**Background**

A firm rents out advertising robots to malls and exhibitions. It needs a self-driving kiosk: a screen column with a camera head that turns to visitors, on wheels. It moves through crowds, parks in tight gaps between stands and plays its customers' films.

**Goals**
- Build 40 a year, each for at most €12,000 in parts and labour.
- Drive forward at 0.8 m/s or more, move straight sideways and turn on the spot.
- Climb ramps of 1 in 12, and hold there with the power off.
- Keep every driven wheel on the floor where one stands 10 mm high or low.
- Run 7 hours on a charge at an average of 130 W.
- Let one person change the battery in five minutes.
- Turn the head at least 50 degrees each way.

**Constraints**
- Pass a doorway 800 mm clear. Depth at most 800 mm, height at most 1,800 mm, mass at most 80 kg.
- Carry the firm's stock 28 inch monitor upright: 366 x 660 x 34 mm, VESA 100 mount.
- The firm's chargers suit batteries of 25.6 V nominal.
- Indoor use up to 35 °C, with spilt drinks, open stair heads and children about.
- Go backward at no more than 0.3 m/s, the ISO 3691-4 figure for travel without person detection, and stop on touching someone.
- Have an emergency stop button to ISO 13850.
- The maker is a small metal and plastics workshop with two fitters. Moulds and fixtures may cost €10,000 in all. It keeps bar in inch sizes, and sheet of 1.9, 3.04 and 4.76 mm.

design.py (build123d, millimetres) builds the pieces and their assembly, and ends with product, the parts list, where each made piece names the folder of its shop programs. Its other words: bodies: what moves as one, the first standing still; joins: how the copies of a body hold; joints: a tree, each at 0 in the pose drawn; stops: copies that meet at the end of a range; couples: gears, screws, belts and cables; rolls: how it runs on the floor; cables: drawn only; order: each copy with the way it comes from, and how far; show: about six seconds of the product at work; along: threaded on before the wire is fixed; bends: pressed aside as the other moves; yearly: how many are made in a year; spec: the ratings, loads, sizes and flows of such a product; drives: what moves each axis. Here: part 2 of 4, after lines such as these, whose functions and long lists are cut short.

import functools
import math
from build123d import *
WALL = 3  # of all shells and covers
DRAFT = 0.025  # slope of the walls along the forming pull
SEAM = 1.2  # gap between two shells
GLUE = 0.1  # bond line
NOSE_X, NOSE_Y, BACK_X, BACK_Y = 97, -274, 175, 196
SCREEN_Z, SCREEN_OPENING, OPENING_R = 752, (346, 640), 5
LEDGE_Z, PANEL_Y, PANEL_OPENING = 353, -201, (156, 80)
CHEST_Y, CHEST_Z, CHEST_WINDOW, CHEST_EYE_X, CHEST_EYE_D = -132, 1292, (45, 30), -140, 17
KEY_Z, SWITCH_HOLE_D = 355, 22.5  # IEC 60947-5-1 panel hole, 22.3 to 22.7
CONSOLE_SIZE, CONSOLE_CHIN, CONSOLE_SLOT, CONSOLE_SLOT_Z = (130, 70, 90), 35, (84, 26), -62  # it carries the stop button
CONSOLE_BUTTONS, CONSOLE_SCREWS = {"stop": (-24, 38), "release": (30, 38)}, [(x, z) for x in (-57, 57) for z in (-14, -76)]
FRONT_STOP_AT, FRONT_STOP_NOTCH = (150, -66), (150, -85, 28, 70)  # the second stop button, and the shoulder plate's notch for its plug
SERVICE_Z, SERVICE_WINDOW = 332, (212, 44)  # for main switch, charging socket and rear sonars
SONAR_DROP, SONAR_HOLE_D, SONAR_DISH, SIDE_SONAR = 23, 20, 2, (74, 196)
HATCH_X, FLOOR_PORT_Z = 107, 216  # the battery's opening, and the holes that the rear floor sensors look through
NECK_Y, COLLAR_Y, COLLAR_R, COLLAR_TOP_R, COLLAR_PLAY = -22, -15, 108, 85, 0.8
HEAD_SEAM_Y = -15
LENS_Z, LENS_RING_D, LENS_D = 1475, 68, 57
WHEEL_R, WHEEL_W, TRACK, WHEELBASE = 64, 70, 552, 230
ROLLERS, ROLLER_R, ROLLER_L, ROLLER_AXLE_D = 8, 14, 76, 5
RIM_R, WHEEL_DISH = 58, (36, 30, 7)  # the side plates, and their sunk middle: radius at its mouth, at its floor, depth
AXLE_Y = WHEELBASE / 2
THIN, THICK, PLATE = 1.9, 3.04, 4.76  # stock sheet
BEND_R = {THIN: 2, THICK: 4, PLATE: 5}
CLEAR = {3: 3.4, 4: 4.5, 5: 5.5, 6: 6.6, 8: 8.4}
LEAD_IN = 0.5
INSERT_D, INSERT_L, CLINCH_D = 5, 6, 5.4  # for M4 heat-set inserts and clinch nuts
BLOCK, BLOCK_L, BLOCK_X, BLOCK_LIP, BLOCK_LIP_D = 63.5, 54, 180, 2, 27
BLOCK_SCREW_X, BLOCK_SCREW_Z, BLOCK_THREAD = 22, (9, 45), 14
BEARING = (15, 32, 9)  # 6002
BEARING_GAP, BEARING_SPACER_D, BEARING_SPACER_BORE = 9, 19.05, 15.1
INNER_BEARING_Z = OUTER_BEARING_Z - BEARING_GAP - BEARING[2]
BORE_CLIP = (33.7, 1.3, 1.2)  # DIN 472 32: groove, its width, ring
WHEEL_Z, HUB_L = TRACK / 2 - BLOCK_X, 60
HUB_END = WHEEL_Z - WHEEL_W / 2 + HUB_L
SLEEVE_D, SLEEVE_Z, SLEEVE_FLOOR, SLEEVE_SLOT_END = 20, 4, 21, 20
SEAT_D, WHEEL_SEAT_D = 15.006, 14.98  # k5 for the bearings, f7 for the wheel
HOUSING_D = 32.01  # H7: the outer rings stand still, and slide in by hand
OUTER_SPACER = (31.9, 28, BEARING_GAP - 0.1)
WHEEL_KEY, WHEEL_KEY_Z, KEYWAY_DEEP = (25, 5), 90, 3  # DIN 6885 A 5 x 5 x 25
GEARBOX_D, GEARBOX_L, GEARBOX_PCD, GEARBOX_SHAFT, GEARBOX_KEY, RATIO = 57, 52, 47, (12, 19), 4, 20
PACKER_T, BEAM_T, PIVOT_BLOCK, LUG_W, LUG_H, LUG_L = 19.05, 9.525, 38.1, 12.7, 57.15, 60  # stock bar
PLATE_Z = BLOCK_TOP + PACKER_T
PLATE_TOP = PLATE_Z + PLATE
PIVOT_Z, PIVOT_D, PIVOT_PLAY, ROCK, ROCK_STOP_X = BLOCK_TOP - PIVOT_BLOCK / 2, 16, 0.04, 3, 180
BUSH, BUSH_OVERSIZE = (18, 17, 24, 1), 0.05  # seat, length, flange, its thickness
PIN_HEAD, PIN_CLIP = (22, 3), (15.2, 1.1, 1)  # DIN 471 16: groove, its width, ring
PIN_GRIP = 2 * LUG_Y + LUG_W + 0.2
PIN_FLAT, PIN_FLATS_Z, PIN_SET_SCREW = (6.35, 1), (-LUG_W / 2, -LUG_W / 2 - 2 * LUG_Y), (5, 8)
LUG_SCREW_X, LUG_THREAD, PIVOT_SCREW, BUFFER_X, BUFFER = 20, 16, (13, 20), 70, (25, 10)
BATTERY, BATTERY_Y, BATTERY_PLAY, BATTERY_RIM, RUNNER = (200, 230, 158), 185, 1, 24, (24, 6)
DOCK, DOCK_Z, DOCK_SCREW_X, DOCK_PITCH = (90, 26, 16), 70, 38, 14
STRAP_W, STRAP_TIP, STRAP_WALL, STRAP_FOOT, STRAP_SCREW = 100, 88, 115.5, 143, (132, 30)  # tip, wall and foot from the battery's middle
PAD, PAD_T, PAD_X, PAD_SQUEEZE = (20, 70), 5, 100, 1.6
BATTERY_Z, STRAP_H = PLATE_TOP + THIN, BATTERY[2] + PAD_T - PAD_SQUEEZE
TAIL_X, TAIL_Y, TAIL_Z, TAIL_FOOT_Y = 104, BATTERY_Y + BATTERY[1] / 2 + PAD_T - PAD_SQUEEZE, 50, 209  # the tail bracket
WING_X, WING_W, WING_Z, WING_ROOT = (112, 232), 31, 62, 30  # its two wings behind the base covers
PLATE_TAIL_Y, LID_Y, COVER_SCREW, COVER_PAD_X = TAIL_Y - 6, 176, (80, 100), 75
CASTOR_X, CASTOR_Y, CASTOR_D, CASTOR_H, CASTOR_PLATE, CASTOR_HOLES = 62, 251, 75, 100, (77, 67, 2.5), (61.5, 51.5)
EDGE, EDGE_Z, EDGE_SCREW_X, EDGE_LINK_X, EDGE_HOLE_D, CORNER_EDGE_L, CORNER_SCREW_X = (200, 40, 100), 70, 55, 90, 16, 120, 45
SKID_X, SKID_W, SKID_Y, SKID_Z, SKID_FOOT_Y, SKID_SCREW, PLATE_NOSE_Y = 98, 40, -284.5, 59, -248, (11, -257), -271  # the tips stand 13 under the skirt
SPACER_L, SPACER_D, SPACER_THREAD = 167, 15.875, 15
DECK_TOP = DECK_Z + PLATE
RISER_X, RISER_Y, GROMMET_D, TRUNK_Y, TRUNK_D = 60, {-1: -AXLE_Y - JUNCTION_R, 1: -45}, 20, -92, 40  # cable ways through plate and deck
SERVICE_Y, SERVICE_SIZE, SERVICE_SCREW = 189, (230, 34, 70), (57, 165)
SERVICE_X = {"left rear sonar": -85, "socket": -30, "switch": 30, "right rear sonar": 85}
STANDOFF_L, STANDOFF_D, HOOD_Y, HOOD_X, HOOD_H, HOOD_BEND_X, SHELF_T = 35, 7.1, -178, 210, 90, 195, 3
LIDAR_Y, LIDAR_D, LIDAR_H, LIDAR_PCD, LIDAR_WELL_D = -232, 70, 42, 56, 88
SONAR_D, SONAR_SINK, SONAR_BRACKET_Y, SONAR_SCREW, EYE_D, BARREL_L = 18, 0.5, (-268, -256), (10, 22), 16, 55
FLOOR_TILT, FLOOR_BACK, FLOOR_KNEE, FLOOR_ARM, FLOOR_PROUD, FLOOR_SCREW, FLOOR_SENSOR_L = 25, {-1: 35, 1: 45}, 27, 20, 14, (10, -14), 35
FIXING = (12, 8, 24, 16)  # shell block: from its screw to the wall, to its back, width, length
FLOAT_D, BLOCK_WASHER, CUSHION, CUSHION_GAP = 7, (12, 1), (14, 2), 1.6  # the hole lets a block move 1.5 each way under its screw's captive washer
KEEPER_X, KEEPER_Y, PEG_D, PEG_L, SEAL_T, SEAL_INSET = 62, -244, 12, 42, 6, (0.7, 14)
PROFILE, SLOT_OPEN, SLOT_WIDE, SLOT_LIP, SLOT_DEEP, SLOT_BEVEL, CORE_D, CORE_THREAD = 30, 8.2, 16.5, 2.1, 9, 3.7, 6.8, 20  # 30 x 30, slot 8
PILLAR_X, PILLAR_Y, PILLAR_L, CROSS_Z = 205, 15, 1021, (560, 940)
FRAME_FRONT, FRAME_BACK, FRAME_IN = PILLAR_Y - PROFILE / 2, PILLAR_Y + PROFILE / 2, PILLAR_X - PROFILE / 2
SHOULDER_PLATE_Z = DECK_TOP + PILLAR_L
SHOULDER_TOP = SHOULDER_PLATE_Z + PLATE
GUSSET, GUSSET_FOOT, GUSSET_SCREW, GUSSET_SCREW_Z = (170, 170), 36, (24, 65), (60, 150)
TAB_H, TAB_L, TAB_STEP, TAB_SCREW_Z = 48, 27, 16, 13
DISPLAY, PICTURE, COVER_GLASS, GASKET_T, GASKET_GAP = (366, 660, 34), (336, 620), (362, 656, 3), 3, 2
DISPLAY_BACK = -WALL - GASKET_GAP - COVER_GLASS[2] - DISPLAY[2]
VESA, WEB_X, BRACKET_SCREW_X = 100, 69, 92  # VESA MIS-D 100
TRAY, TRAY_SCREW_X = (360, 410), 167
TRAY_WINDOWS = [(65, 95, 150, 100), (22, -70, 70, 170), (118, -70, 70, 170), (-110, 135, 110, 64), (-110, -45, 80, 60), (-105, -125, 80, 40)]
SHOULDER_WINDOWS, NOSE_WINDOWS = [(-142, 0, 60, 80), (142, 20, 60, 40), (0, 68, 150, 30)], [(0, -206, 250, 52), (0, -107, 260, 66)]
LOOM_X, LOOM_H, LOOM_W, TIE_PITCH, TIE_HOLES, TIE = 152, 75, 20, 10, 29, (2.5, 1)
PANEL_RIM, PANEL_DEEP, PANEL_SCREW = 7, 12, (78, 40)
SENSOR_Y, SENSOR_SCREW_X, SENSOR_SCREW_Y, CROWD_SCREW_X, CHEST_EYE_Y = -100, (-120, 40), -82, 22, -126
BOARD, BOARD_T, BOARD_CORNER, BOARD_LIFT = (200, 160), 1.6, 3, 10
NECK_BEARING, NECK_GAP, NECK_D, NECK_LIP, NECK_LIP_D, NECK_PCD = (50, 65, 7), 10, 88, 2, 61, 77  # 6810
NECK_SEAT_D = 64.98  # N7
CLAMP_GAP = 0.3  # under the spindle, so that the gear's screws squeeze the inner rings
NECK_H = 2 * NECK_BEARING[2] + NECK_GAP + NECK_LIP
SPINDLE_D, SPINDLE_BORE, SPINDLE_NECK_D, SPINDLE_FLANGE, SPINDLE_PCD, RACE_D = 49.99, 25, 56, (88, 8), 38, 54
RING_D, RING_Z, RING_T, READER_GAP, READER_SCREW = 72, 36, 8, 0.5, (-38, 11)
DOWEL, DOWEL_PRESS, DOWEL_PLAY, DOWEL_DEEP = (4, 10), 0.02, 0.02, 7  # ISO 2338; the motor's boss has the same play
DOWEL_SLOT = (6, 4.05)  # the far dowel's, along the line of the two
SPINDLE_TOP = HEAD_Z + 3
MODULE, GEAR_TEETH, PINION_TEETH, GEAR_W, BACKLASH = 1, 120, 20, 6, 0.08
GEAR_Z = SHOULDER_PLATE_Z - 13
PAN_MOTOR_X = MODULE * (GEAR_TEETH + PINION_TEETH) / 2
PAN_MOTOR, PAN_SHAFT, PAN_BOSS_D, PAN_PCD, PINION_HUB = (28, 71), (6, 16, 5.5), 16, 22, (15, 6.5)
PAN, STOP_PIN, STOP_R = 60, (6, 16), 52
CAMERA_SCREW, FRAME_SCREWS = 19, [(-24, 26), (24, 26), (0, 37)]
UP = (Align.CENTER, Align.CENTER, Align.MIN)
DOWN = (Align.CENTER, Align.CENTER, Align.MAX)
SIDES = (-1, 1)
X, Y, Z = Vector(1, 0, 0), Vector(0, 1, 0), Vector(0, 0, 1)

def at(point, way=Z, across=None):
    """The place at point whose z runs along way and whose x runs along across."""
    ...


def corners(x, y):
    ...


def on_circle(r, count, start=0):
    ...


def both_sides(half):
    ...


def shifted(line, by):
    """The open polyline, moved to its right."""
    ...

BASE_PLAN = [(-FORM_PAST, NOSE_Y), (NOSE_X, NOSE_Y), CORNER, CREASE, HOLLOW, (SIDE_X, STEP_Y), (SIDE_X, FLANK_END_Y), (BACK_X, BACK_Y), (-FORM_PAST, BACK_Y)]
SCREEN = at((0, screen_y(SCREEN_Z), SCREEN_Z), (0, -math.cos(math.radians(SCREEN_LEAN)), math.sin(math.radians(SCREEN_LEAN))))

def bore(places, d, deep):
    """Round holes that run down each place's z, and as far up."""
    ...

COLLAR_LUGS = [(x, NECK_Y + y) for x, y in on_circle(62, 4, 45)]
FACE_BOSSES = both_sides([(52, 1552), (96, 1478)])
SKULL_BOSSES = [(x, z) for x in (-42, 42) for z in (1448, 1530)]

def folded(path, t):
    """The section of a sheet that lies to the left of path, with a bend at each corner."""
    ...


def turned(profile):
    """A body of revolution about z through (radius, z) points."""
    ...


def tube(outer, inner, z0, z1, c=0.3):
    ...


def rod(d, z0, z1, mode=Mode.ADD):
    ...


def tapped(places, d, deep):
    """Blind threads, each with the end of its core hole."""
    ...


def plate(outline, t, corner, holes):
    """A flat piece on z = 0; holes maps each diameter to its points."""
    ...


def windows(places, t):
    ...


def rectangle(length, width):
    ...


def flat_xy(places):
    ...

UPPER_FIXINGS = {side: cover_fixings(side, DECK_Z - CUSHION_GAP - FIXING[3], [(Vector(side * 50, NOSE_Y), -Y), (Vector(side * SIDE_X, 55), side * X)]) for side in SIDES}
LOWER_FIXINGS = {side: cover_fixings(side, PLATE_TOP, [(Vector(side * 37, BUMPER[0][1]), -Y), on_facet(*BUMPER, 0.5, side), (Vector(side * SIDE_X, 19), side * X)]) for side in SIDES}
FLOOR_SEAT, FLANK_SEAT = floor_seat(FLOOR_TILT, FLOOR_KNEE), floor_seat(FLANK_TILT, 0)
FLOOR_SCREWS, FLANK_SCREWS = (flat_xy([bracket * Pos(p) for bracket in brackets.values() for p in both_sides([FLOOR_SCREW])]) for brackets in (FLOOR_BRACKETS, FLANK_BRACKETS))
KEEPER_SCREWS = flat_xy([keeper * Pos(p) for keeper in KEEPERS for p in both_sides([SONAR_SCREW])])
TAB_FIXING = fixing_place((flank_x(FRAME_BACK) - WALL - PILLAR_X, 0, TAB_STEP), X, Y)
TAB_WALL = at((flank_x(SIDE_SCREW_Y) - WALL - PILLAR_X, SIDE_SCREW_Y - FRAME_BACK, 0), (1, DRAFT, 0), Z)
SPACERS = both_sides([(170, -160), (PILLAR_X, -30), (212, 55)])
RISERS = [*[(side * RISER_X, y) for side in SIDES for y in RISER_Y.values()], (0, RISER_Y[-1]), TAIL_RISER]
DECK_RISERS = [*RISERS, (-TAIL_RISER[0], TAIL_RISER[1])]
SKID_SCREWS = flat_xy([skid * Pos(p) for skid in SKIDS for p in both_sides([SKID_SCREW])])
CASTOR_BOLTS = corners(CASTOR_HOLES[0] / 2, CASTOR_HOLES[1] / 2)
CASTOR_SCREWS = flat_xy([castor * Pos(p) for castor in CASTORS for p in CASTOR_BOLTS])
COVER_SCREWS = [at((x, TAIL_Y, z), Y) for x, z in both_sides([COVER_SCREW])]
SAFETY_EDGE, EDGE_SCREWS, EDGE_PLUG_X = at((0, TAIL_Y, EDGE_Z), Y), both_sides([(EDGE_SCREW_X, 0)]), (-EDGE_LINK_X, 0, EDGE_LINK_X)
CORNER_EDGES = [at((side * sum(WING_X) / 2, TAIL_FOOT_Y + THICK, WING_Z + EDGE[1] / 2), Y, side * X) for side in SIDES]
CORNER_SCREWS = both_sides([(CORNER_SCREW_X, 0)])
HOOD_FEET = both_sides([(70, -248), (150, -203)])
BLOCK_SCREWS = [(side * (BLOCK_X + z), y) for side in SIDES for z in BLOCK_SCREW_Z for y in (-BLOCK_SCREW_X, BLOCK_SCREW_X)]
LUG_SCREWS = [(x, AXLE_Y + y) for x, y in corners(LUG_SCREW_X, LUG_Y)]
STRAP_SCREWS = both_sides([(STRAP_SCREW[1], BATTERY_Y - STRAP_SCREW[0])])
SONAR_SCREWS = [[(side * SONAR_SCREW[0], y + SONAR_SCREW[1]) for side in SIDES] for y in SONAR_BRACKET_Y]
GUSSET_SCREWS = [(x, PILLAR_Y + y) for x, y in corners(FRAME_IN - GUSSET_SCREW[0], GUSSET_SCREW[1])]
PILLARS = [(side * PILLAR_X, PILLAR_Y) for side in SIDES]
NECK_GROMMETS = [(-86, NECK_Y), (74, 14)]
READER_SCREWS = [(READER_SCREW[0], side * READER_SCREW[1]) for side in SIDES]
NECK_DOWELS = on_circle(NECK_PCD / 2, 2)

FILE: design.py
TRAY_SCREWS = corners(TRAY_SCREW_X, (CROSS_Z[1] - CROSS_Z[0]) / 2)

# bought boxes: length, width, height, and the plugs on top
BOXES = {
    "Motor driver": ((76, 60, 28), {"motor": (0, -22), "power": (0, 22), "bus in": (-28, 22), "bus out": (28, 22), "safety in": (-28, -22), "safety out": (28, -22)}),
    "Charge relay": ((44, 48, 36), {"socket": (-13, 14), "battery": (-13, -14), "inhibit": (13, 14)}),
    "Safety relay": ((100, 50, 36), {"edge": (20, -16), "safety supply": (-10, -16), "board": (30, 16), "stop": (5, 16)}),
    "Contactor": ((44, 48, 44), {"in": (-13, 14), "out": (13, 14), "tap": (-13, -14), "coil": (13, -14)}),
    "Fuse block": ((84, 56, 26), {"plus": (-30, 19), "minus": (0, 19), "link": (30, 19), **{k: (13 * k - 32.5, -19) for k in range(6)}}),
    "Converter": ((100, 70, 32), {"in": (0, -26), **{k: (30 * k - 30, 26) for k in range(3)}}),
    "Router": ((80, 70, 26), {"power": (-20, -26), "lan": (20, -26)}),
    "Computer": ((170, 120, 46), {**{name: (24 * k - 72, -50) for k, name in enumerate(("power", "video", "lan", "board", "lidar", "panel"))},
                                  **{name: (40 * k - 60, 50) for k, name in enumerate(("speaker", "crowd", "head"))}}),
}
WHEELS = {f"{a} {b}": (side, end) for a, end in (("front", -1), ("rear", 1)) for b, side in (("left", -1), ("right", 1))}
ON_DECK = {
    **{name: ("Motor driver", Pos(side * 92, end * 92, DECK_TOP) * Rot(0, 0, 90 + 90 * end)) for name, (side, end) in WHEELS.items()},
    "contactor": ("Contactor", Pos(0, 70, DECK_TOP)),
    "charge relay": ("Charge relay", Pos(0, 0, DECK_TOP)),
    "drive fuses": ("Fuse block", Pos(95, 0, DECK_TOP)),
    "logic fuses": ("Fuse block", Pos(-95, 0, DECK_TOP)),
}
ON_TRAY = {"computer": ("Computer", Pos(65, 95, THICK)), "router": ("Router", Pos(-115, 55, THICK)), "converter": ("Converter", Pos(-110, -45, THICK)),
           "safety": ("Safety relay", Pos(-105, -125, THICK))}
BOARD_AT, BOARD_POSTS = Pos(70, -70, THICK + BOARD_LIFT), [*corners(95, 75), (-95, 0), (95, 0), (0, -46), (0, 50)]
SONARS = ("low sonar", "high sonar", "right sonar", "right rear sonar", "left rear sonar", "left sonar")  # those three apart face opposite ways
FLOOR_SENSORS, FLANK_SENSORS = ({f"{name} {kind}": key for name, key in WHEELS.items()} for kind in ("floor", "flank"))
DROP_SENSORS = (*FLOOR_SENSORS, *FLANK_SENSORS)
POWER_PLUGS = {"supply": -86, "key": -68, "charger": -50, "drivers": -33, "contactor": -16, "rail": -2, "bus": 14}
TOP_PLUGS = {"front stop": -82, "safety": -68, "release": -44, "right fan": -32, "left fan": -20, "pan motor": -6, "eye": 10, "pan encoder": 28, "computer": 52}
BOARD_PLUGS = {**{name: (14 * k - 83, -71) for k, name in enumerate(SONARS)}, **{name: (12 * k, -71) for k, name in enumerate(DROP_SENSORS)},
               **{name: (x, y) for row, y in ((POWER_PLUGS, -28), (TOP_PLUGS, 71)) for name, x in row.items()}}


def box_feet(piece):
    """The computer has four screws; the small units have two, across their corners."""
    length, width, _ = BOXES[piece][0]
    return corners(length / 2 + 5, width / 2 - 8)[::1 if piece == "Computer" else 3]


def feet_of(boxes):
    return [place * Pos(p) for piece, place in boxes.values() for p in box_feet(piece)]


# ---------------------------------------------------------------- chassis
def make_base_plate():
    nose = [(21, -263), (21, -283), (53, -283), (53, PLATE_NOSE_Y), (140, PLATE_NOSE_Y), (215, -191)]
    flank = [(226, -150), (236, -143), (236, -87), (226, -70), (254, 6), (254, 32), (226, 70), (ROCK_STOP_X, 70), (ROCK_STOP_X, 150), (142, 194)]
    with BuildPart() as base:
        add(plate(both_sides([*nose, *flank, (TAIL_X, 194), (TAIL_X, PLATE_TAIL_Y)]), PLATE, 4, {
            CLEAR[8]: CASTOR_SCREWS, CLEAR[6]: [*[(x, y - AXLE_Y) for x, y in BLOCK_SCREWS], *LUG_SCREWS, *SPACERS], CLEAR[4]: [*HOOD_FEET, *STRAP_SCREWS],
            FLOAT_D: flat_xy(LOWER_FIXINGS[-1] + LOWER_FIXINGS[1]), 5: SKID_SCREWS, 4: [*SONAR_SCREWS[0], *FLANK_SCREWS], GROMMET_D: RISERS}))
        windows(NOSE_WINDOWS, PLATE)
    return base.part


def make_nose_skid():
    """It backs the bumper, and catches a robot that pitches forward while its weight still lies behind the front axle."""
    with BuildPart() as skid:
        extrude(Plane.YZ * folded([(SKID_FOOT_Y, 0), (SKID_Y, 0), (SKID_Y, SKID_Z - PLATE_Z)], PLATE), SKID_W / 2, both=True)
        bore(both_sides([SKID_SCREW]), CLEAR[5], PLATE)
    return skid.part


def make_tail_bracket():
    """The castors' bolts clamp it under the base plate; it carries the safety edge and the battery cover's screws, and a corner edge on each wing."""
    (root, tip), back, relief = WING_X, TAIL_FOOT_Y + WING_W, TAIL_FOOT_Y + BEND_R[THICK] + THICK + 2
    wing = folded([(back, 0), (TAIL_FOOT_Y, 0), (TAIL_FOOT_Y, WING_Z - PLATE_Z)], THICK)
    with BuildPart() as bracket:
        extrude(Plane.YZ * folded([(TAIL_Y, TAIL_Z - PLATE_Z), (TAIL_Y, 0), (TAIL_FOOT_Y, 0)], THICK), TAIL_X, both=True)
        with BuildSketch():
            Polygon(*both_sides([(root, relief), (root, back), (TAIL_X + WING_ROOT, back), (TAIL_X, back + WING_ROOT)]), align=None)
        extrude(amount=THICK, dir=-Z)
        for side in SIDES:
            extrude(Plane.YZ.offset(side * root) * wing, tip - root, side * X)
        bore(CASTOR_SCREWS, CLEAR[8], THICK)
        down = Pos(0, 0, -PLATE_Z)
        bore([down * place for place in COVER_SCREWS], 4, THICK)
        bore([down * SAFETY_EDGE * Pos(p) for p in EDGE_SCREWS] + [down * edge * Pos(p) for edge in CORNER_EDGES for p in CORNER_SCREWS], CLEAR[4], THICK)
        bore([down * SAFETY_EDGE * Pos(x, 0) for x in EDGE_PLUG_X], EDGE_HOLE_D, THICK)
    return bracket.part


def make_deck():
    half = [(95, -267), (209, -178), (226, -60), (248, 0), (248, 84), (232, 117), (186, 172), (150, SERVICE_Y)]
    return plate(both_sides(half), PLATE, 8, {
        CLEAR[8]: PILLARS, CLEAR[6]: SPACERS, FLOAT_D: flat_xy(UPPER_FIXINGS[-1] + UPPER_FIXINGS[1]),
        4: [*SONAR_SCREWS[1], *FLOOR_SCREWS, *KEEPER_SCREWS, *both_sides([SERVICE_SCREW]), *flat_xy(feet_of(ON_DECK))],
        CLEAR[5]: GUSSET_SCREWS, GROMMET_D: DECK_RISERS, TRUNK_D: [(0, TRUNK_Y)]})


SERVICE_PORTS = {name: at((x, SERVICE_Y, SERVICE_Z), Y, Z) for name, x in SERVICE_X.items()}


def make_service_panel():
    """It stays on the deck, so that no cover carries a battery lead."""
    wide, foot, high = SERVICE_SIZE
    with BuildPart() as panel:
        extrude(Plane.YZ * folded([(SERVICE_Y - foot, 0), (SERVICE_Y, 0), (SERVICE_Y, high)], THICK), wide / 2, both=True)
        bore(both_sides([SERVICE_SCREW]), CLEAR[4], THICK)
        bore([Pos(0, 0, -DECK_TOP) * port for port in SERVICE_PORTS.values()], SWITCH_HOLE_D, THICK)
    return panel.part


def make_deck_spacer():
    with BuildPart() as spacer:
        rod(SPACER_D, 0, SPACER_L)
        chamfer(spacer.edges().filter_by(GeomType.CIRCLE), LEAD_IN)
        tapped([Pos(0, 0, SPACER_L), Rot(180, 0, 0)], 6, SPACER_THREAD)
    return spacer.part


def make_bearing_block():
    seat, lip = HOUSING_D / 2, BLOCK_LIP_D / 2
    groove = (INNER_BEARING_Z - BORE_CLIP[1], INNER_BEARING_Z)
    with BuildPart() as block:
        Box(BLOCK, BLOCK, BLOCK_L, align=UP)
        add(turned([(0, 0), (seat + LEAD_IN, 0), (seat, LEAD_IN), (seat, BLOCK_L - BLOCK_LIP), (lip, BLOCK_L - BLOCK_LIP), (lip, BLOCK_L), (0, BLOCK_L)]), mode=Mode.SUBTRACT)
        rod(BORE_CLIP[0], *groove, Mode.SUBTRACT)
        bore(on_circle(GEARBOX_PCD / 2, 4), CLEAR[5], BLOCK_L)
        tapped([at((side * BLOCK_SCREW_X, BLOCK / 2, z), Y) for side in SIDES for z in BLOCK_SCREW_Z], 6, BLOCK_THREAD)
    return block.part


SHAFT_END, SHAFT_THREAD = HUB_END - 1, 16
SHAFT_PROFILE = [(WHEEL_SEAT_D / 2 - LEAD_IN, SHAFT_END), (WHEEL_SEAT_D / 2, SHAFT_END - LEAD_IN), (WHEEL_SEAT_D / 2, BLOCK_L), (SEAT_D / 2, BLOCK_L - 1),
                 (SEAT_D / 2, INNER_BEARING_Z), (SLEEVE_D / 2, INNER_BEARING_Z), (SLEEVE_D / 2, SLEEVE_Z + LEAD_IN), (SLEEVE_D / 2 - LEAD_IN, SLEEVE_Z)]


def make_stub_shaft():
    socket = GEARBOX_SHAFT[0] / 2
    with BuildPart() as shaft:
        add(turned([(0, SHAFT_END), *SHAFT_PROFILE, (socket + LEAD_IN, SLEEVE_Z), (socket, SLEEVE_Z + LEAD_IN), (socket, SLEEVE_FLOOR), (0, SLEEVE_FLOOR)]))
        with BuildSketch(Plane.YZ):  # the slot for the gearbox's key
            SlotOverall(2 * SLEEVE_SLOT_END, GEARBOX_KEY, rotation=90)
        extrude(amount=SLEEVE_D, mode=Mode.SUBTRACT)
        with BuildSketch(Plane.YZ.offset(BEARING[0] / 2 - KEYWAY_DEEP)):
            with Locations((0, WHEEL_KEY_Z)):
                SlotOverall(*WHEEL_KEY, rotation=90)
        extrude(amount=2 * KEYWAY_DEEP, mode=Mode.SUBTRACT)
        tapped([Pos(0, 0, SHAFT_END)], 6, SHAFT_THREAD)
    return shaft.part


def make_bearing_spacer():
    return tube(BEARING_SPACER_D, BEARING_SPACER_BORE, 0, BEARING_GAP)


def make_outer_spacer():
    return tube(*OUTER_SPACER[:2], 0, OUTER_SPACER[2])


def make_axle_packer():
    with BuildPart() as packer:
        Box(BLOCK_L, BLOCK, PACKER_T, align=UP)
        bore(corners((BLOCK_SCREW_Z[1] - BLOCK_SCREW_Z[0]) / 2, BLOCK_SCREW_X), CLEAR[6], PACKER_T)
    return packer.part


def make_rocker_beam():
    with BuildPart() as beam:
        Box(2 * (BLOCK_X + BLOCK_L), BLOCK, BEAM_T, align=UP)
        bore(BLOCK_SCREWS, CLEAR[6], BEAM_T)
        bore(corners(*PIVOT_SCREW), CLEAR[5], BEAM_T)
        bore([(side * BUFFER_X, 0) for side in SIDES], 6, BEAM_T)
    return beam.part


PIVOT_THREAD = 9


def make_pivot_block():
    with BuildPart() as block:
        Box(PIVOT_BLOCK, PIVOT_BLOCK, BLOCK)
        Hole(BUSH[0] / 2)
        chamfer(block.edges().filter_by(GeomType.CIRCLE), LEAD_IN)
        tapped([at((x, PIVOT_BLOCK / 2, z), Y) for x, z in corners(*PIVOT_SCREW)], 5, PIVOT_THREAD)
    return block.part


def make_pivot_lug():
    top = PLATE_Z - PIVOT_Z
    with BuildPart() as lug:
        with Locations((0, top - LUG_H / 2)):
            Box(LUG_L, LUG_H, LUG_W)
        with Locations((0, 0, LUG_W / 2)):
            CounterSinkHole(PIVOT_D / 2, PIVOT_D / 2 + LEAD_IN, counter_sink_angle=90)
        tapped([at((side * LUG_SCREW_X, top, 0), Y) for side in SIDES], 6, LUG_THREAD)
        with Locations(at((0, 0, 0), -Y)):
            Cylinder(PIN_SET_SCREW[0] / 2, LUG_H, align=UP, mode=Mode.SUBTRACT)
    return lug.part


PIN_R, PIN_END = (PIVOT_D - PIVOT_PLAY) / 2, -PIN_GRIP - PIN_CLIP[1] - 3
PIN_PROFILE = [(PIN_R - 1, PIN_END), (PIN_R, PIN_END + 1), (PIN_R, 0), (PIN_HEAD[0] / 2, 0), (PIN_HEAD[0] / 2, PIN_HEAD[1])]


def make_pivot_pin():
    with BuildPart() as pin:
        add(turned([(0, PIN_END), *PIN_PROFILE, (0, PIN_HEAD[1])]))
        rod(PIVOT_D + 1, -PIN_GRIP - PIN_CLIP[1], -PIN_GRIP, Mode.SUBTRACT)
        rod(PIN_CLIP[0], -PIN_GRIP - PIN_CLIP[1], -PIN_GRIP)
        with Locations(*[at((0, PIN_FLAT[1] - PIN_R, z), -Y) for z in PIN_FLATS_Z]):  # for the lugs' set screws, so that it turns only in the bushes
            Box(PIVOT_D, PIN_FLAT[0], PIN_R, align=UP, mode=Mode.SUBTRACT)
    return pin.part


def make_battery_tray():
    """A channel that the battery slides along, in from the back."""
    x, front = BATTERY[0] / 2 + BATTERY_PLAY + THIN, BATTERY_Y - STRAP_FOOT
    with BuildPart() as tray:
        extrude(Plane.XZ.offset(-front) * folded(both_sides([(x, 0), (x, BATTERY_RIM)]), THIN), PLATE_TAIL_Y - front, Y)
        for d, points in ((4, STRAP_SCREWS), (6, LUG_SCREWS), (8, CASTOR_SCREWS)):
            bore(points, CLEAR[d], THIN)
    return tray.part


def make_battery_pad():
    return plate(rectangle(*PAD), PAD_T, 3, {})


def make_battery_strap():
    """It carries the dock that the battery plugs into, and its lip holds that end down."""
    dock = at((STRAP_WALL, 0, DOCK_Z), X)
    with BuildPart() as strap:
        extrude(Plane.XZ * folded([(STRAP_TIP, STRAP_H), (STRAP_WALL, STRAP_H), (STRAP_WALL, 0), (STRAP_FOOT, 0)], THIN), STRAP_W / 2, both=True)
        bore([(STRAP_SCREW[0], side * STRAP_SCREW[1]) for side in SIDES], CLINCH_D, THIN)
        bore([dock * Pos(side * DOCK_SCREW_X, 0) for side in SIDES], CLEAR[4], THIN)
        with BuildSketch(Plane(dock)):
            RectangleRounded(4 * DOCK_PITCH + 4, 18, 2)
        extrude(amount=THIN, mode=Mode.SUBTRACT)
    return strap.part


def make_battery_cover():
    """Two screws hold it to the tail; its lid reaches under the deck, and its pads press the battery down and onto its dock."""
    x, back, lid, bend = HATCH_X - SEAM, TAIL_Y + THIN, BATTERY_Z + STRAP_H, BEND_R[THIN] + THIN
    low, high, front = PLATE_TOP + 0.5, lid + THIN - bend - 2, BACK_Y - 4
    with BuildPart() as cover:
        extrude(Plane.YZ * folded([(back, COVER_SCREW[1] - 8), (back, lid + THIN), (LID_Y, lid + THIN)], THIN), x - bend - 2, both=True)
        extrude(Plane.XY.offset(low) * folded([(x, front), (x, back), (-x, back), (-x, front)], THIN), high - low, Z)
        with Locations((0, LID_Y, lid)):  # past the bends' reliefs, lid and sides close up
            Box(2 * x, back - bend - 2 - LID_Y, THIN, align=(Align.CENTER, Align.MIN, Align.MIN))
        with Locations(*[(side * (x - THIN / 2), front, high) for side in SIDES]):
            Box(THIN, back - bend - 2 - front, lid - 0.4 - high, align=(Align.CENTER, Align.MIN, Align.MIN))
        bore(COVER_SCREWS, CLEAR[4], THIN)
    return cover.part


def angle_bracket(hole):
    with BuildPart() as bracket:
        extrude(Plane.YZ * folded([(32, 0), (0, 0), (0, -SONAR_DROP - 15)], THIN), 18, both=True)
        bore(both_sides([SONAR_SCREW]), CLEAR[4], THIN)
        bore([at((0, 0, -SONAR_DROP), Y)], hole, THIN)
    return bracket.part


def make_sonar_bracket():
    return angle_bracket(SONAR_D + 0.5)


def make_nose_keeper():
    return angle_bracket(PEG_D + 0.5)


def tilted_bracket(seat, *knees):
    tip = (seat * Pos(0, -15, 0)).position
    with BuildPart() as bracket:
        extrude(Plane.YZ * folded([(tip.Y, tip.Z), *knees, (0, 0), (FLOOR_SCREW[1] - 8, 0)], THIN), 16, both=True)
        bore(both_sides([FLOOR_SCREW]), CLEAR[4], THIN)
        bore([seat], SONAR_D + 0.5, THIN + 1)
    return bracket.part


def make_floor_bracket():
    return tilted_bracket(FLOOR_SEAT, (0, -FLOOR_KNEE))


def make_flank_bracket():
    return tilted_bracket(FLANK_SEAT)


def nose_outline(inset, x):
    """The plan of the nose inside the covers, out to x on either side."""
    _, knee, corner = shifted(BASE_PLAN[:3], -inset)
    return both_sides([knee, (x, knee[1] + (corner[1] - knee[1]) * (x - knee[0]) / (corner[0] - knee[0]))])


def make_waist_seal():
    """A foam kerb on the deck's rim, which the front shell presses on, so that a spilt drink stays outside."""
    with BuildPart() as seal:
        with BuildSketch() as sketch:
            Polygon(*nose_outline(SEAL_INSET[0], 205), *nose_outline(SEAL_INSET[1], 197)[::-1], align=None)
            fillet(sketch.vertices().group_by(Axis.Y)[0], 40)
            with Locations(*flat_xy([UPPER_FIXINGS[side][0] for side in SIDES])):
                Circle(BLOCK_WASHER[0] / 2 + 1, mode=Mode.SUBTRACT)
        extrude(amount=SEAL_T, dir=Z)
    return seal.part


def make_scanner_hood():
    """The black back wall of the scanner slot, with the foot that carries lidar and shelf."""
    outline = nose_outline(4, HOOD_BEND_X)
    with BuildPart() as hood:
        extrude(Plane.YZ * folded([(NOSE_Y, -THIN), (HOOD_Y + THIN, -THIN), (HOOD_Y + THIN, HOOD_H)], THIN), HOOD_BEND_X, both=True)
        with BuildSketch(Plane.XY.offset(-THIN)):
            Polygon(*outline, (HOOD_BEND_X, 0), (-HOOD_BEND_X, 0), align=None)
        extrude(amount=HOOD_H + THIN, mode=Mode.INTERSECT)
        with Locations((0, HOOD_Y, BEND_R[THIN] + 1)):
            Box(2 * HOOD_X, THIN, HOOD_H - BEND_R[THIN] - 1, align=(Align.CENTER, Align.MIN, Align.MIN))
        bore(HOOD_FEET, STANDOFF_D, THIN)
        bore([(x, LIDAR_Y + y) for x, y in on_circle(LIDAR_PCD / 2, 4, 45)], CLEAR[3], THIN)
        bore([(0, LIDAR_Y)], GROMMET_D, THIN)
    return hood.part

def make_scanner_shelf():  # the slot's floor is a piece apart from the base covers
    outline = nose_outline(1, HOOD_X - 4)
    with BuildPart() as shelf:
        with BuildSketch() as sketch:
            Polygon(*outline, (HOOD_X - 4, HOOD_Y - 2.5), (4 - HOOD_X, HOOD_Y - 2.5), align=None)
            fillet(sketch.vertices().group_by(Axis.Y)[0], 45)
            with Locations((0, LIDAR_Y)):
                Circle(LIDAR_WELL_D / 2, mode=Mode.SUBTRACT)
                Rectangle(LIDAR_D - 10, LIDAR_WELL_D, align=(Align.CENTER, Align.MAX), mode=Mode.SUBTRACT)
        extrude(amount=SHELF_T)
    return shelf.part


def shell_block_section():
    reach, back, _, long = FIXING
    return [(1 - back, 0), (-back, -1), (-back, 1 - long), (1 - back, -long), (reach - long * DRAFT, -long), (reach, 0)]


def make_shell_block():
    with BuildPart() as block:
        with BuildSketch(Plane.XZ):
            Polygon(*shell_block_section(), align=None)
        extrude(amount=FIXING[2] / 2, both=True)
        Hole(INSERT_D / 2)
    return block.part


# ---------------------------------------------------------------- column frame
def profile_outline():
    face, lip, floor = PROFILE / 2, PROFILE / 2 - SLOT_LIP, PROFILE / 2 - SLOT_DEEP
    half = [(SLOT_WIDE / 2 - SLOT_BEVEL, floor), (SLOT_WIDE / 2, floor + SLOT_BEVEL), (SLOT_WIDE / 2, lip), (SLOT_OPEN / 2, lip), (SLOT_OPEN / 2, face), (face - 1, face)]
    return [(c * x - s * y, s * x + c * y) for c, s in ((1, 0), (0, 1), (-1, 0), (0, -1)) for x, y in both_sides(half)[::-1]]


def profile(length, cross_holes=()):
    with BuildPart() as bar:
        with BuildSketch():
            Polygon(*profile_outline(), align=None)
            Circle(CORE_D / 2, mode=Mode.SUBTRACT)
        extrude(amount=length)
        bore([(0, 0, 0), (0, 0, length)], 8, CORE_THREAD)
        if cross_holes:
            bore([at((0, 0, z), X) for z in cross_holes], CLEAR[8], PROFILE)
    return bar.part


def make_pillar():
    return profile(PILLAR_L, [z - DECK_TOP for z in CROSS_Z])


def make_cross_member():
    return profile(2 * FRAME_IN)


def make_gusset():
    long, high = GUSSET
    with BuildPart() as gusset:
        extrude(Plane.XZ * folded([(-GUSSET_FOOT, 0), (0, 0), (0, high)], THICK), long / 2, both=True)
        with BuildSketch(Plane.YZ):
            Polygon(*both_sides([(long / 2, 0), (long / 2, 24), (PROFILE / 2, high)]), align=None)
        extrude(amount=GUSSET_FOOT, both=True, mode=Mode.INTERSECT)
        bore([(-GUSSET_SCREW[0], side * GUSSET_SCREW[1]) for side in SIDES], CLEAR[5], THICK)
        bore([at((0, 0, z), X) for z in GUSSET_SCREW_Z], CLEAR[5], THICK)
    return gusset.part


def make_shell_tab():
    wall = TAB_WALL.position
    with BuildPart() as tab:
        extrude(folded([(2 - PROFILE / 2, 0), (wall.X + wall.Y * DRAFT, 0), (wall.X - (TAB_L - wall.Y) * DRAFT, TAB_L)], THIN), TAB_H / 2, both=True)
        bore([at((0, 0, side * TAB_SCREW_Z), Y) for side in SIDES], CLEAR[5], THIN)
        bore([TAB_FIXING], FLOAT_D, THIN)
        bore([TAB_WALL], CLINCH_D, THIN + 1)
    return tab.part


@functools.cache
def make_right_display_bracket():
    low, high, leg, reach = CROSS_Z[0] - 20, CROSS_Z[1] + 20, 20, VESA / 2 + 20
    front = [(SCREEN * Pos(0, y, DISPLAY_BACK - leg)).position for y in (reach, -reach)]
    with BuildPart() as bracket:
        extrude(Plane.XY.offset(low) * folded([(BRACKET_SCREW_X + 12, FRAME_FRONT), (WEB_X, FRAME_FRONT), (WEB_X, FRAME_FRONT - leg)], THICK), high - low)
        extrude(Plane(SCREEN * Rot(90, 0, 0)) * folded([(WEB_X + THICK, DISPLAY_BACK - leg), (WEB_X + THICK, DISPLAY_BACK), (VESA / 2 - 12, DISPLAY_BACK)], THICK), reach, both=True)
        with BuildSketch(Plane.YZ.offset(WEB_X)):
            Polygon((FRAME_FRONT - leg, low), (FRAME_FRONT - leg, high), *[(p.Y, p.Z) for p in front], align=None)
        extrude(amount=THICK)
        bore([at((BRACKET_SCREW_X, FRAME_FRONT, z), Y) for z in CROSS_Z], CLEAR[5], THICK)
        bore([SCREEN * Pos(VESA / 2, side * VESA / 2, DISPLAY_BACK) for side in SIDES], CLEAR[4], THICK + 1)
    return bracket.part


def make_left_display_bracket():
    with BuildPart() as bracket:
        add(make_right_display_bracket().mirror(Plane.YZ))
    return bracket.part


def make_screen_gasket():
    with BuildPart() as gasket:
        with BuildSketch():
            RectangleRounded(*COVER_GLASS[:2], 6)
            RectangleRounded(SCREEN_OPENING[0] + 1, SCREEN_OPENING[1] + 1, OPENING_R, mode=Mode.SUBTRACT)
        extrude(amount=GASKET_T)
    return gasket.part


def make_panel_frame():
    long, wide = (size - 1 for size in PANEL_OPENING)
    with BuildPart() as frame:
        with BuildSketch(Plane.XY.offset(-PANEL_DEEP)):
            RectangleRounded(2 * PANEL_SCREW[0] + 12, 2 * PANEL_SCREW[1] + 12, 5)
        extrude(amount=PANEL_DEEP - WALL - GLUE)
        with BuildSketch(Plane.XY.offset(-WALL - GLUE)):
            RectangleRounded(long, wide, OPENING_R / 2)
        extrude(amount=WALL + GLUE + 1)
        Box(long - 2 * PANEL_RIM, wide - 2 * PANEL_RIM, 3 * PANEL_DEEP, mode=Mode.SUBTRACT)
        chamfer(frame.faces().sort_by(Axis.Z)[-1].inner_wires()[0].edges(), 2.5)
        bore([(*p, -PANEL_DEEP) for p in corners(*PANEL_SCREW)], 2.3, PANEL_DEEP - WALL - 1)
    return frame.part


def make_electronics_tray():
    with BuildPart() as tray:
        add(plate(rectangle(*TRAY), THICK, 8, {CLEAR[5]: TRAY_SCREWS, CLINCH_D: flat_xy(feet_of(ON_TRAY)), 3: flat_xy([BOARD_AT * Pos(p) for p in BOARD_POSTS])}))
        windows(TRAY_WINDOWS, THICK)
    return tray.part


def make_loom_bar():
    """A bridge over the tray's edge, with a row of holes for cable ties."""
    with BuildPart() as bar:
        extrude(Plane.XZ * folded(both_sides([(LOOM_X, LOOM_H - THIN), (LOOM_X, 0), (TRAY_SCREW_X + 10, 0)]), THIN), LOOM_W / 2, both=True)
        bore([(side * TRAY_SCREW_X, 0) for side in SIDES], CLEAR[5], THIN)
        with Locations((0, 0, LOOM_H)):
            with GridLocations(TIE_PITCH, 0, TIE_HOLES, 1):
                Hole(CLEAR[4] / 2, THIN)
    return bar.part


def make_console_plate():
    """It spreads a blow on the stop button over the rear shell's back."""
    wide, _, high = CONSOLE_SIZE
    with BuildPart() as backing:
        with BuildSketch():
            with Locations((0, -high / 2)):
                RectangleRounded(2 * wide - 10, high + 10, 8)
            with Locations((0, CONSOLE_SLOT_Z)):
                RectangleRounded(CONSOLE_SLOT[0] + 4, CONSOLE_SLOT[1] + 4, OPENING_R, mode=Mode.SUBTRACT)
        extrude(amount=THIN)
        bore(CONSOLE_SCREWS, CLEAR[4], THIN)
    return backing.part


def make_control_board():
    return plate(rectangle(*BOARD), BOARD_T, BOARD_CORNER, {3.2: BOARD_POSTS})


def make_sensor_bracket():
    left, right, drop = CHEST_EYE_X - 20, SENSOR_SCREW_X[1] + 20, CHEST_Z - SHOULDER_PLATE_Z
    with BuildPart() as bracket:
        extrude(Plane.YZ.offset(left) * folded([(SENSOR_Y + 28, 0), (SENSOR_Y, 0), (SENSOR_Y, drop - 20)], THIN), right - left)
        bore([(x, SENSOR_SCREW_Y) for x in SENSOR_SCREW_X], CLEAR[4], THIN)
        bore([at((side * CROWD_SCREW_X, SENSOR_Y, drop), Y) for side in SIDES], CLEAR[3], THIN)
        bore([at((CHEST_EYE_X, SENSOR_Y, drop), Y)], EYE_D + 0.5, THIN)
    return bracket.part


# ---------------------------------------------------------------- neck
def make_shoulder_plate():
    def round_neck(points, x=0):
        return [(x + u, NECK_Y + v) for u, v in points]

    with BuildPart() as top:
        add(plate(both_sides([(160, SENSOR_Y), (222, -20), (222, 45), (110, 98)]), PLATE, 8, {
            CLEAR[8]: PILLARS, NECK_LIP_D: [(0, NECK_Y)], CLEAR[4]: round_neck(on_circle(NECK_PCD / 2, 4, 45)),
            DOWEL[0] + DOWEL_PLAY: round_neck(NECK_DOWELS[:1]),  # reamed in one jig with the motor's seat: they hold the gears' centres to 0.06
            PAN_BOSS_D + DOWEL_PLAY: [(PAN_MOTOR_X, NECK_Y)], CLEAR[3]: round_neck(on_circle(PAN_PCD / 2, 4, 45), PAN_MOTOR_X),
            4: [*COLLAR_LUGS, *[(x, SENSOR_SCREW_Y) for x in SENSOR_SCREW_X]], GROMMET_D: NECK_GROMMETS}))
        windows([*SHOULDER_WINDOWS, FRONT_STOP_NOTCH], PLATE)  # the notch is open to the front, where the shell comes from
        with BuildSketch():
            with Locations((0, NECK_Y)):  # this slot's ends are the head's hard stops
                SlotArc(Edge.make_circle(STOP_R, start_angle=90 - PAN - 1, end_angle=90 + PAN + 1), STOP_PIN[0] + 1)
            with Locations(*round_neck(NECK_DOWELS[1:])):  # the far dowel only keeps the housing from turning, so the dowels' distance may stray
                SlotOverall(*DOWEL_SLOT)
        extrude(amount=PLATE, mode=Mode.SUBTRACT)
    return top.part


NECK_THREAD = 10


def make_neck_housing():
    out, seat, lip = NECK_D / 2, NECK_SEAT_D / 2, NECK_LIP_D / 2
    with BuildPart() as housing:
        add(turned([(seat + LEAD_IN, 0), (out - LEAD_IN, 0), (out, LEAD_IN), (out, NECK_H), (lip, NECK_H), (lip, NECK_H - NECK_LIP), (seat, NECK_H - NECK_LIP), (seat, LEAD_IN)]))
        tapped([at((*p, 0), -Z) for p in on_circle(NECK_PCD / 2, 4, 45)], 4, NECK_THREAD)
        bore(NECK_DOWELS, DOWEL[0] - DOWEL_PRESS, DOWEL_DEEP)
        bore(NECK_DOWELS, DOWEL[0] - 0.2, DOWEL_DEEP + 1.7)  # the drill goes further than the reamer
        tapped([Pos(*p, NECK_H) for p in READER_SCREWS], 3, 8)
    return housing.part


NECK_SPACER_D = NECK_BEARING[1] - 0.1


def make_neck_spacer():
    return tube(NECK_SPACER_D, NECK_LIP_D - 1, 0, NECK_GAP)


def make_neck_sleeve():
    return tube(RACE_D + 1, NECK_BEARING[0] + 0.1, 0, NECK_GAP)


SPINDLE_FOOT, SPINDLE_HEAD = GEAR_Z + GEAR_W + CLAMP_GAP - SHOULDER_TOP, SPINDLE_TOP - SHOULDER_TOP
SPINDLE_PROFILE = [(SPINDLE_D / 2 - 1, SPINDLE_FOOT), (SPINDLE_D / 2, SPINDLE_FOOT + 1), (SPINDLE_D / 2, RING_Z + RING_T), (SPINDLE_NECK_D / 2, RING_Z + RING_T),
                   (SPINDLE_NECK_D / 2, SPINDLE_HEAD - SPINDLE_FLANGE[1]), (SPINDLE_FLANGE[0] / 2, SPINDLE_HEAD - SPINDLE_FLANGE[1]), (SPINDLE_FLANGE[0] / 2, SPINDLE_HEAD)]


def make_neck_spindle():
    with BuildPart() as spindle:
        add(turned([(SPINDLE_BORE / 2, SPINDLE_FOOT), *SPINDLE_PROFILE, (SPINDLE_BORE / 2, SPINDLE_HEAD)]))
        tapped([at((*p, SPINDLE_FOOT), -Z) for p in on_circle(SPINDLE_PCD / 2, 4, 45)], 4, NECK_THREAD)
        bore([(*p, SPINDLE_HEAD) for p in FRAME_SCREWS], 4, SPINDLE_FLANGE[1])
    return spindle.part


def spur_gear(teeth):
    """The outline of a 20 degree involute gear, with a tooth on the x axis."""
    pitch = MODULE * teeth / 2
    base, root, tip = pitch * math.cos(math.radians(20)), pitch - 1.25 * MODULE, pitch + MODULE

    def roll(r):
        angle = math.acos(min(base / r, 1))
        return math.tan(angle) - angle

    def point(k, side, r):
        angle = 2 * math.pi * k / teeth + side * ((math.pi * MODULE / 2 - BACKLASH) / 2 / pitch + roll(pitch) - roll(r))
        return (r * math.cos(angle), r * math.sin(angle))

    edges, start = [], max(base, root)
    for k in range(teeth):
        edges += [Edge.make_three_point_arc(*[point(k, side, r) for r in (start, pitch, tip)]) for side in SIDES]
        edges += [Edge.make_line(point(k, -1, tip), point(k, 1, tip)), Edge.make_line(point(k, 1, root), point(k + 1, -1, root))]
        edges += [Edge.make_line(point(k, side, root), point(k, side, start)) for side in SIDES if start > root]
    return Face(Wire(edges))


GEAR_BOSS = SHOULDER_TOP - GEAR_Z


def make_neck_gear():
    pilot = NECK_BEARING[0] / 2
    with BuildPart() as gear:
        extrude(spur_gear(GEAR_TEETH), GEAR_W, Z)
        rod(RACE_D + 2, GEAR_W, GEAR_BOSS)
        add(turned([(0, 0), (SPINDLE_BORE / 2, 0), (SPINDLE_BORE / 2, GEAR_W), (pilot, GEAR_W), (pilot, GEAR_BOSS - LEAD_IN), (pilot + LEAD_IN, GEAR_BOSS), (0, GEAR_BOSS)]), mode=Mode.SUBTRACT)
        bore(on_circle(SPINDLE_PCD / 2, 4, 45), CLEAR[4], GEAR_W)
        bore([(0, STOP_R)], STOP_PIN[0] - 0.02, GEAR_W)
    return gear.part


SET_SCREW_Z = GEAR_W + PINION_HUB[1] / 2


def make_neck_pinion():
    with BuildPart() as pinion:
        extrude(spur_gear(PINION_TEETH), GEAR_W, Z)
        rod(PINION_HUB[0], GEAR_W, GEAR_W + PINION_HUB[1])
        Hole(PAN_SHAFT[0] / 2)
        with Locations(at((0, 0, SET_SCREW_Z), X)):
            Cylinder(3 / 2, PINION_HUB[0], align=UP, mode=Mode.SUBTRACT)
    return pinion.part


FRAME_FACE = HEAD_SEAM_Y - SEAM / 4 - NECK_Y
CAMERA_SCREWS = [(x, LENS_Z + z) for x, z in corners(CAMERA_SCREW, CAMERA_SCREW)]


def make_head_frame():
    def upright(spots):
        return [at((x, FRAME_FACE, z - SPINDLE_TOP), Y) for x, z in spots]

    with BuildPart() as frame:
        extrude(Plane.YZ * folded([(FRAME_FACE, 160), (FRAME_FACE, 0), (46, 0)], THICK), 110, both=True)
        with BuildSketch(Plane.XZ) as outline:
            Polygon(*both_sides([(44, -10), (44, 20), (107, 62), (107, 88), (60, 158)]), align=None)
            fillet(outline.vertices(), 6)
        extrude(amount=-50, mode=Mode.INTERSECT)
        bore(FRAME_SCREWS, CLEAR[4], THICK)
        bore(upright(FACE_BOSSES), CLEAR[4], THICK)
        bore(upright(SKULL_BOSSES), CLINCH_D, THICK)
        bore(upright(CAMERA_SCREWS), CLEAR[3], THICK)
    return frame.part


# ---------------------------------------------------------------- standard parts
HEADS = {"ISO4762": {3: (5.5, 3, 2.5), 4: (7, 4, 3), 5: (8.5, 5, 4), 6: (10, 6, 5), 8: (13, 8, 6)},
         "ISO7380": {4: (7.6, 2.2, 2.5), 5: (9.5, 2.75, 3), 6: (10.5, 3.3, 4), 8: (14, 4.4, 5)}}  # head, its height, key


def hexagon(flats, z0, z1, mode=Mode.ADD):
    with BuildSketch(Plane.XY.offset(z0)) as section:
        RegularPolygon(flats / 2, 6, major_radius=False)
    extrude(section.sketch, z1 - z0, mode=mode)


def make_screw(d, length, norm="ISO4762"):
    head, high, key = HEADS[norm][d]
    with BuildPart() as screw:
        if norm == "ISO4762":
            rod(head, 0, high)
            chamfer(screw.edges().sort_by(Axis.Z)[-1], d / 10)
        else:
            with BuildSketch(Plane.XZ):
                with BuildLine():
                    Polyline((0.62 * key, high), (0, high), (0, 0), (head / 2, 0), (head / 2, 0.15 * high))
                    RadiusArc((head / 2, 0.15 * high), (0.62 * key, high), -0.6 * head)
                make_face()
            revolve(axis=Axis.Z)
        rod(d, -length, 0)
        hexagon(key, 0.45 * high, high, Mode.SUBTRACT)
    return screw.part


def make_block_screw(length):
    """Its origin is the underside of its captive washer."""
    with BuildPart() as screw:
        rod(BLOCK_WASHER[0], 0, BLOCK_WASHER[1])
        with Locations((0, 0, BLOCK_WASHER[1])):
            add(make_screw(4, length))
    return screw.part


def make_tapping_screw():
    return turned([(0, -9.5), (0.3, -9.5), (1.45, -7.2), (1.45, 0), (2.75, 0), (2.75, 1.4), (1.8, 2.4), (0, 2.4)])


def make_set_screw(d, length):
    with BuildPart() as screw:
        rod(d, -length, 0)
        hexagon(d / 2, -0.4 * length, 0, Mode.SUBTRACT)
    return screw.part


def make_nut(d, flats, high):
    with BuildPart() as nut:
        hexagon(flats, 0, high)
        Hole(d / 2)
    return nut.part


LOCK_NUTS = {4: (7, 3.2, 5), 5: (8, 4.7, 6.2), 8: (13, 6.8, 9.2)}  # ISO 10511: flats, height of the hexagon, height over the nylon ring


def make_lock_nut(d):
    flats, body, high = LOCK_NUTS[d]
    with BuildPart() as nut:
        hexagon(flats, 0, body)
        rod(flats - 0.5, body, high)
        chamfer(nut.edges().sort_by(Axis.Z)[-1], 0.5)
        Hole(d / 2)
    return nut.part


PANEL_NUTS = {"Sonar nut": (SONAR_D, 1, 24, 4, 8), "Sensor nut": (EYE_D, 1, 19, 2.5, 2.4), "Panel nut": (22, 1.5, 27, 4, 8.5)}  # thread, pitch, flats, height, grams


def make_panel_nut(piece):
    d, _, flats, high, _ = PANEL_NUTS[piece]
    return make_nut(d, flats, high)


def make_sleeve(outer, inner, z0, z1):
    with BuildPart() as sleeve:
        rod(outer, z0, z1)
        Hole(inner / 2)
    return sleeve.part


def make_clinch_nut():
    return turned([(2, -0.9), (CLINCH_D / 2, -0.9), (CLINCH_D / 2, 0), (3.95, 0), (3.95, 2), (2, 2)])


def make_hex_standoff(length):
    with BuildPart() as standoff:
        hexagon(5.5, 0, length)
        rod(3, -6, 0)
        rod(3, length - 7, length, Mode.SUBTRACT)
    return standoff.part


def make_slot_nut():
    with BuildPart() as nut:
        with BuildSketch(Plane.YZ):
            Polygon(*both_sides([(6.2, -4.2), (8, -2.4), (8, 1.6)]), align=None)
        extrude(amount=3.9, both=True)
        with BuildPart(mode=Mode.INTERSECT):
            for length, amount in ((16, -4.2), (7.8, 1.6)):
                with BuildSketch() as plan:
                    Rectangle(7.8, length)
                    fillet([v for v in plan.vertices() if v.X * v.Y > 0], 3.5)  # two round corners let it turn in the groove
                extrude(amount=amount)
        Hole(5 / 2)
        add(make_sleeve(7.6, 6, SLOT_LIP - SLOT_DEEP, -4.2))  # its spring bears on the groove's floor, so it stays where it is put
    return nut.part


def make_dowel(d, length):
    return turned([(0, 0), (d / 2 - 0.4, 0), (d / 2, 0.4), (d / 2, length - 0.4), (d / 2 - 0.4, length), (0, length)])


def make_wheel_key():
    with BuildPart() as key:
        with BuildSketch():
            SlotOverall(*WHEEL_KEY)
        extrude(amount=WHEEL_KEY[1])
    return key.part


def make_shaft_circlip():
    inner, lug, wide, gap = PIN_CLIP[0] / 2, 3.7, 2.2, 3.3
    with BuildPart() as ring:
        with BuildSketch():
            with Locations((0, 0.2 * wide)):
                Circle(inner + 0.8 * wide)
            Rectangle(gap + 6.8, 2 * inner, align=(Align.CENTER, Align.MAX))
            Circle(inner + lug, mode=Mode.INTERSECT)
            Circle(inner, mode=Mode.SUBTRACT)
            Rectangle(gap, 2 * inner, align=(Align.CENTER, Align.MAX), mode=Mode.SUBTRACT)
            with Locations((-3.35, -9), (3.35, -9)):
                Circle(0.85, mode=Mode.SUBTRACT)
        extrude(amount=PIN_CLIP[2])
    return ring.part


def make_bore_circlip():
    outer, lug, wide, gap = BORE_CLIP[0] / 2, 5.4, 3.2, 6.6
    with BuildPart() as ring:
        with BuildSketch():
            Circle(outer)
            with Locations((0, -0.2 * wide)):
                Circle(outer - 0.8 * wide, mode=Mode.SUBTRACT)
            with Locations((0, 1 - outer + lug)):
                Rectangle(gap + 10, 2 * lug, align=(Align.CENTER, Align.MAX))
            Circle(outer, mode=Mode.INTERSECT)
            Rectangle(gap, 2 * outer, align=(Align.CENTER, Align.MAX), mode=Mode.SUBTRACT)
            with Locations((-5.8, -12.7), (5.8, -12.7)):
                Circle(1.25, mode=Mode.SUBTRACT)
        extrude(amount=BORE_CLIP[2])
    return ring.part


def make_bush():
    seat, length, flange, t = BUSH
    r = (seat + BUSH_OVERSIZE) / 2
    return turned([(PIVOT_D / 2, t - length), (r - 0.4, t - length), (r, t - length + 0.8), (r, 0), (flange / 2, 0), (flange / 2, t), (PIVOT_D / 2, t)])


def make_buffer():
    with BuildPart() as buffer:
        rod(BUFFER[0], 0, BUFFER[1])
        fillet(buffer.edges().sort_by(Axis.Z)[-1], 3)
        rod(6, -9, 0)
    return buffer.part


def make_grommet(hole):
    a, b, c = hole / 2 - 3, hole / 2, hole / 2 + 3
    return turned([(a, 2), (a, -PLATE - 2), (b - 0.5, -PLATE - 2), (b + 1, -PLATE), (b, -PLATE), (b, 0), (c, 0), (c, 2)])


def make_cable_tie(d):
    """Drawn tight through two holes of a loom bar, round a cable of diameter d on z = 0."""
    wide, t = TIE
    leg = TIE_PITCH / 2 - t - 0.7
    with BuildSketch(Plane.XZ) as loop:
        Polygon(*both_sides([(leg, -THIN), (leg, 0), (d / 2 + 0.1, d)]), align=None)
        fillet(loop.vertices().group_by(Axis.Y)[-1], 0.45 * d)
    with BuildPart() as tie:
        with BuildSketch(Plane.XZ):
            add(loop.sketch_local)
            offset(amount=t)
            add(loop.sketch_local, mode=Mode.SUBTRACT)
        extrude(amount=wide / 2, both=True)
        with Locations((0, 0, -THIN)):
            Box(4.5, 4.5, 4, align=DOWN)  # ratchet head
    return tie.part


# ---------------------------------------------------------------- bought units
PLUG_L = 10


def plug(place, wide=12, deep=9):
    """A keyed socket with its plug; the lead leaves at place, along its z."""
    with Locations(place):
        Box(wide, deep, PLUG_L + 1, align=DOWN)
        with Locations((0, deep / 2, -3)):
            Box(wide / 3, 2.4, PLUG_L - 2, align=DOWN)


def roller_places(hand):
    return [Rot(0, 0, 360 * k / ROLLERS) * Pos(WHEEL_R - ROLLER_R, 0, 0) * Rot(hand * 45, 0, 0) for k in range(ROLLERS)]


def make_wheel_frame(hand):
    """Hub, two round side plates with their sunk middle and bent tabs, and the rollers' axles."""
    edge, t, end = WHEEL_W / 2, 2.6, ROLLER_L / 2 + 0.3
    with BuildPart() as carrier:
        Cylinder(ROLLER_AXLE_D / 2, 2 * end + 2)
        for side in SIDES:
            with BuildSketch(Plane.XY.offset(side * end)):
                Circle(5.5)
                with Locations((-1, side * hand * 5)):
                    Rectangle(10, 10)
            extrude(amount=side * 3)
            with Locations((0, 0, side * (end + 3.5))):
                Cylinder(3.5, 2)
    with BuildPart() as frame:
        with Locations(*roller_places(hand)):
            add(carrier.part)
        Box(2 * WHEEL_R, 2 * WHEEL_R, WHEEL_W, mode=Mode.INTERSECT)
        mouth, floor, deep = WHEEL_DISH
        face = [(0, edge - deep), (floor, edge - deep), (mouth, edge), (RIM_R, edge)]
        with Locations(Rot(0, 0, 0), Rot(180, 0, 0)):
            add(turned([*face, *shifted(face, t)[::-1]]))
        bore(on_circle(floor - 5, ROLLERS), 6, edge - deep + 1)
        rod(40, -edge, edge)
        rod(30, HUB_L - edge, edge, Mode.SUBTRACT)
        Hole(BEARING[0] / 2)
        Box(BEARING[0] / 2 + 2.3, WHEEL_KEY[1], WHEEL_W, align=(Align.MIN, Align.CENTER, Align.CENTER), mode=Mode.SUBTRACT)
    return frame.part


def make_roller():
    with BuildPart() as roller:
        with BuildSketch(Plane.XZ):
            with BuildLine():
                barrel = ThreePointArc((7.3, -ROLLER_L / 2), (ROLLER_R, 0), (7.3, ROLLER_L / 2))
                Polyline(barrel @ 1, (ROLLER_AXLE_D / 2 + 0.05, ROLLER_L / 2), (ROLLER_AXLE_D / 2 + 0.05, -ROLLER_L / 2), barrel @ 0)
            make_face()
        revolve(axis=Axis.Z)
    return roller.part


CASTOR_AXLE = at((0, 0, CASTOR_D / 2 - CASTOR_H), Y)


def make_castor_fork():
    long, wide, t = CASTOR_PLATE
    with BuildPart() as fork:
        with BuildSketch():
            RectangleRounded(long, wide, 6)
        extrude(amount=-t)
        bore(CASTOR_BOLTS, 8.5, t)
        for side in SIDES:
            with BuildSketch(Plane.XZ.offset(side * (29 + t) / 2)):
                with Locations((0, CASTOR_AXLE.position.Z)):
                    Circle(10.4)
                Polygon(*both_sides([(10.2, CASTOR_AXLE.position.Z - 2), (21.5, 0)]), align=None)
            extrude(amount=t / 2, both=True)
        with Locations(CASTOR_AXLE):
            Cylinder(4, 29)
            with Locations(*[(0, 0, side * (17 + 2.4)) for side in SIDES]):
                Cylinder(7, 4.8)
    return fork.part


def make_castor_wheel():
    with BuildPart() as wheel:
        with Locations(CASTOR_AXLE):
            Cylinder(CASTOR_D / 2, 25)
            fillet(wheel.edges().filter_by(GeomType.CIRCLE), 5.5)
            Cylinder(28, 25, mode=Mode.SUBTRACT)
            Cylinder(28, 10)
            Cylinder(9.2, 28.6)
            Cylinder(4.1, 29, mode=Mode.SUBTRACT)
    return wheel.part


EDGE_PLUGS = [at((x, 0, -PLUG_L), -Z) for x in EDGE_PLUG_X]
CORNER_PLUG = at((-CORNER_EDGE_L / 2 - PLUG_L, 0, 14), -X)


def foam_edge(long, plugs, holes):
    """A foam cushion with a contact strip under its skin, on an aluminium rail."""
    _, high, deep = EDGE
    with BuildPart() as edge:
        Box(long, high, deep, align=UP)
        fillet(edge.edges().filter_by(Axis.Y).group_by(Axis.Z)[-1], 30)
        for place in plugs:
            plug(place, 9, 7)
        bore(holes, 4, 10)
    return edge.part


def make_safety_edge():
    return foam_edge(EDGE[0], EDGE_PLUGS, EDGE_SCREWS)


def make_corner_edge():
    return foam_edge(CORNER_EDGE_L, [CORNER_PLUG], CORNER_SCREWS)


def make_gearbox():
    with BuildPart() as case:
        rod(GEARBOX_D, -GEARBOX_L, 0)
        chamfer(case.edges().filter_by(GeomType.CIRCLE), 1)
        rod(BEARING[1] - 0.06, 0, 3)
        Hole(GEARBOX_SHAFT[0] / 2 + 0.03)
        rod(36, -40, -18, Mode.SUBTRACT)
        bore(on_circle(GEARBOX_PCD / 2, 4), 5, 13)
    return case.part
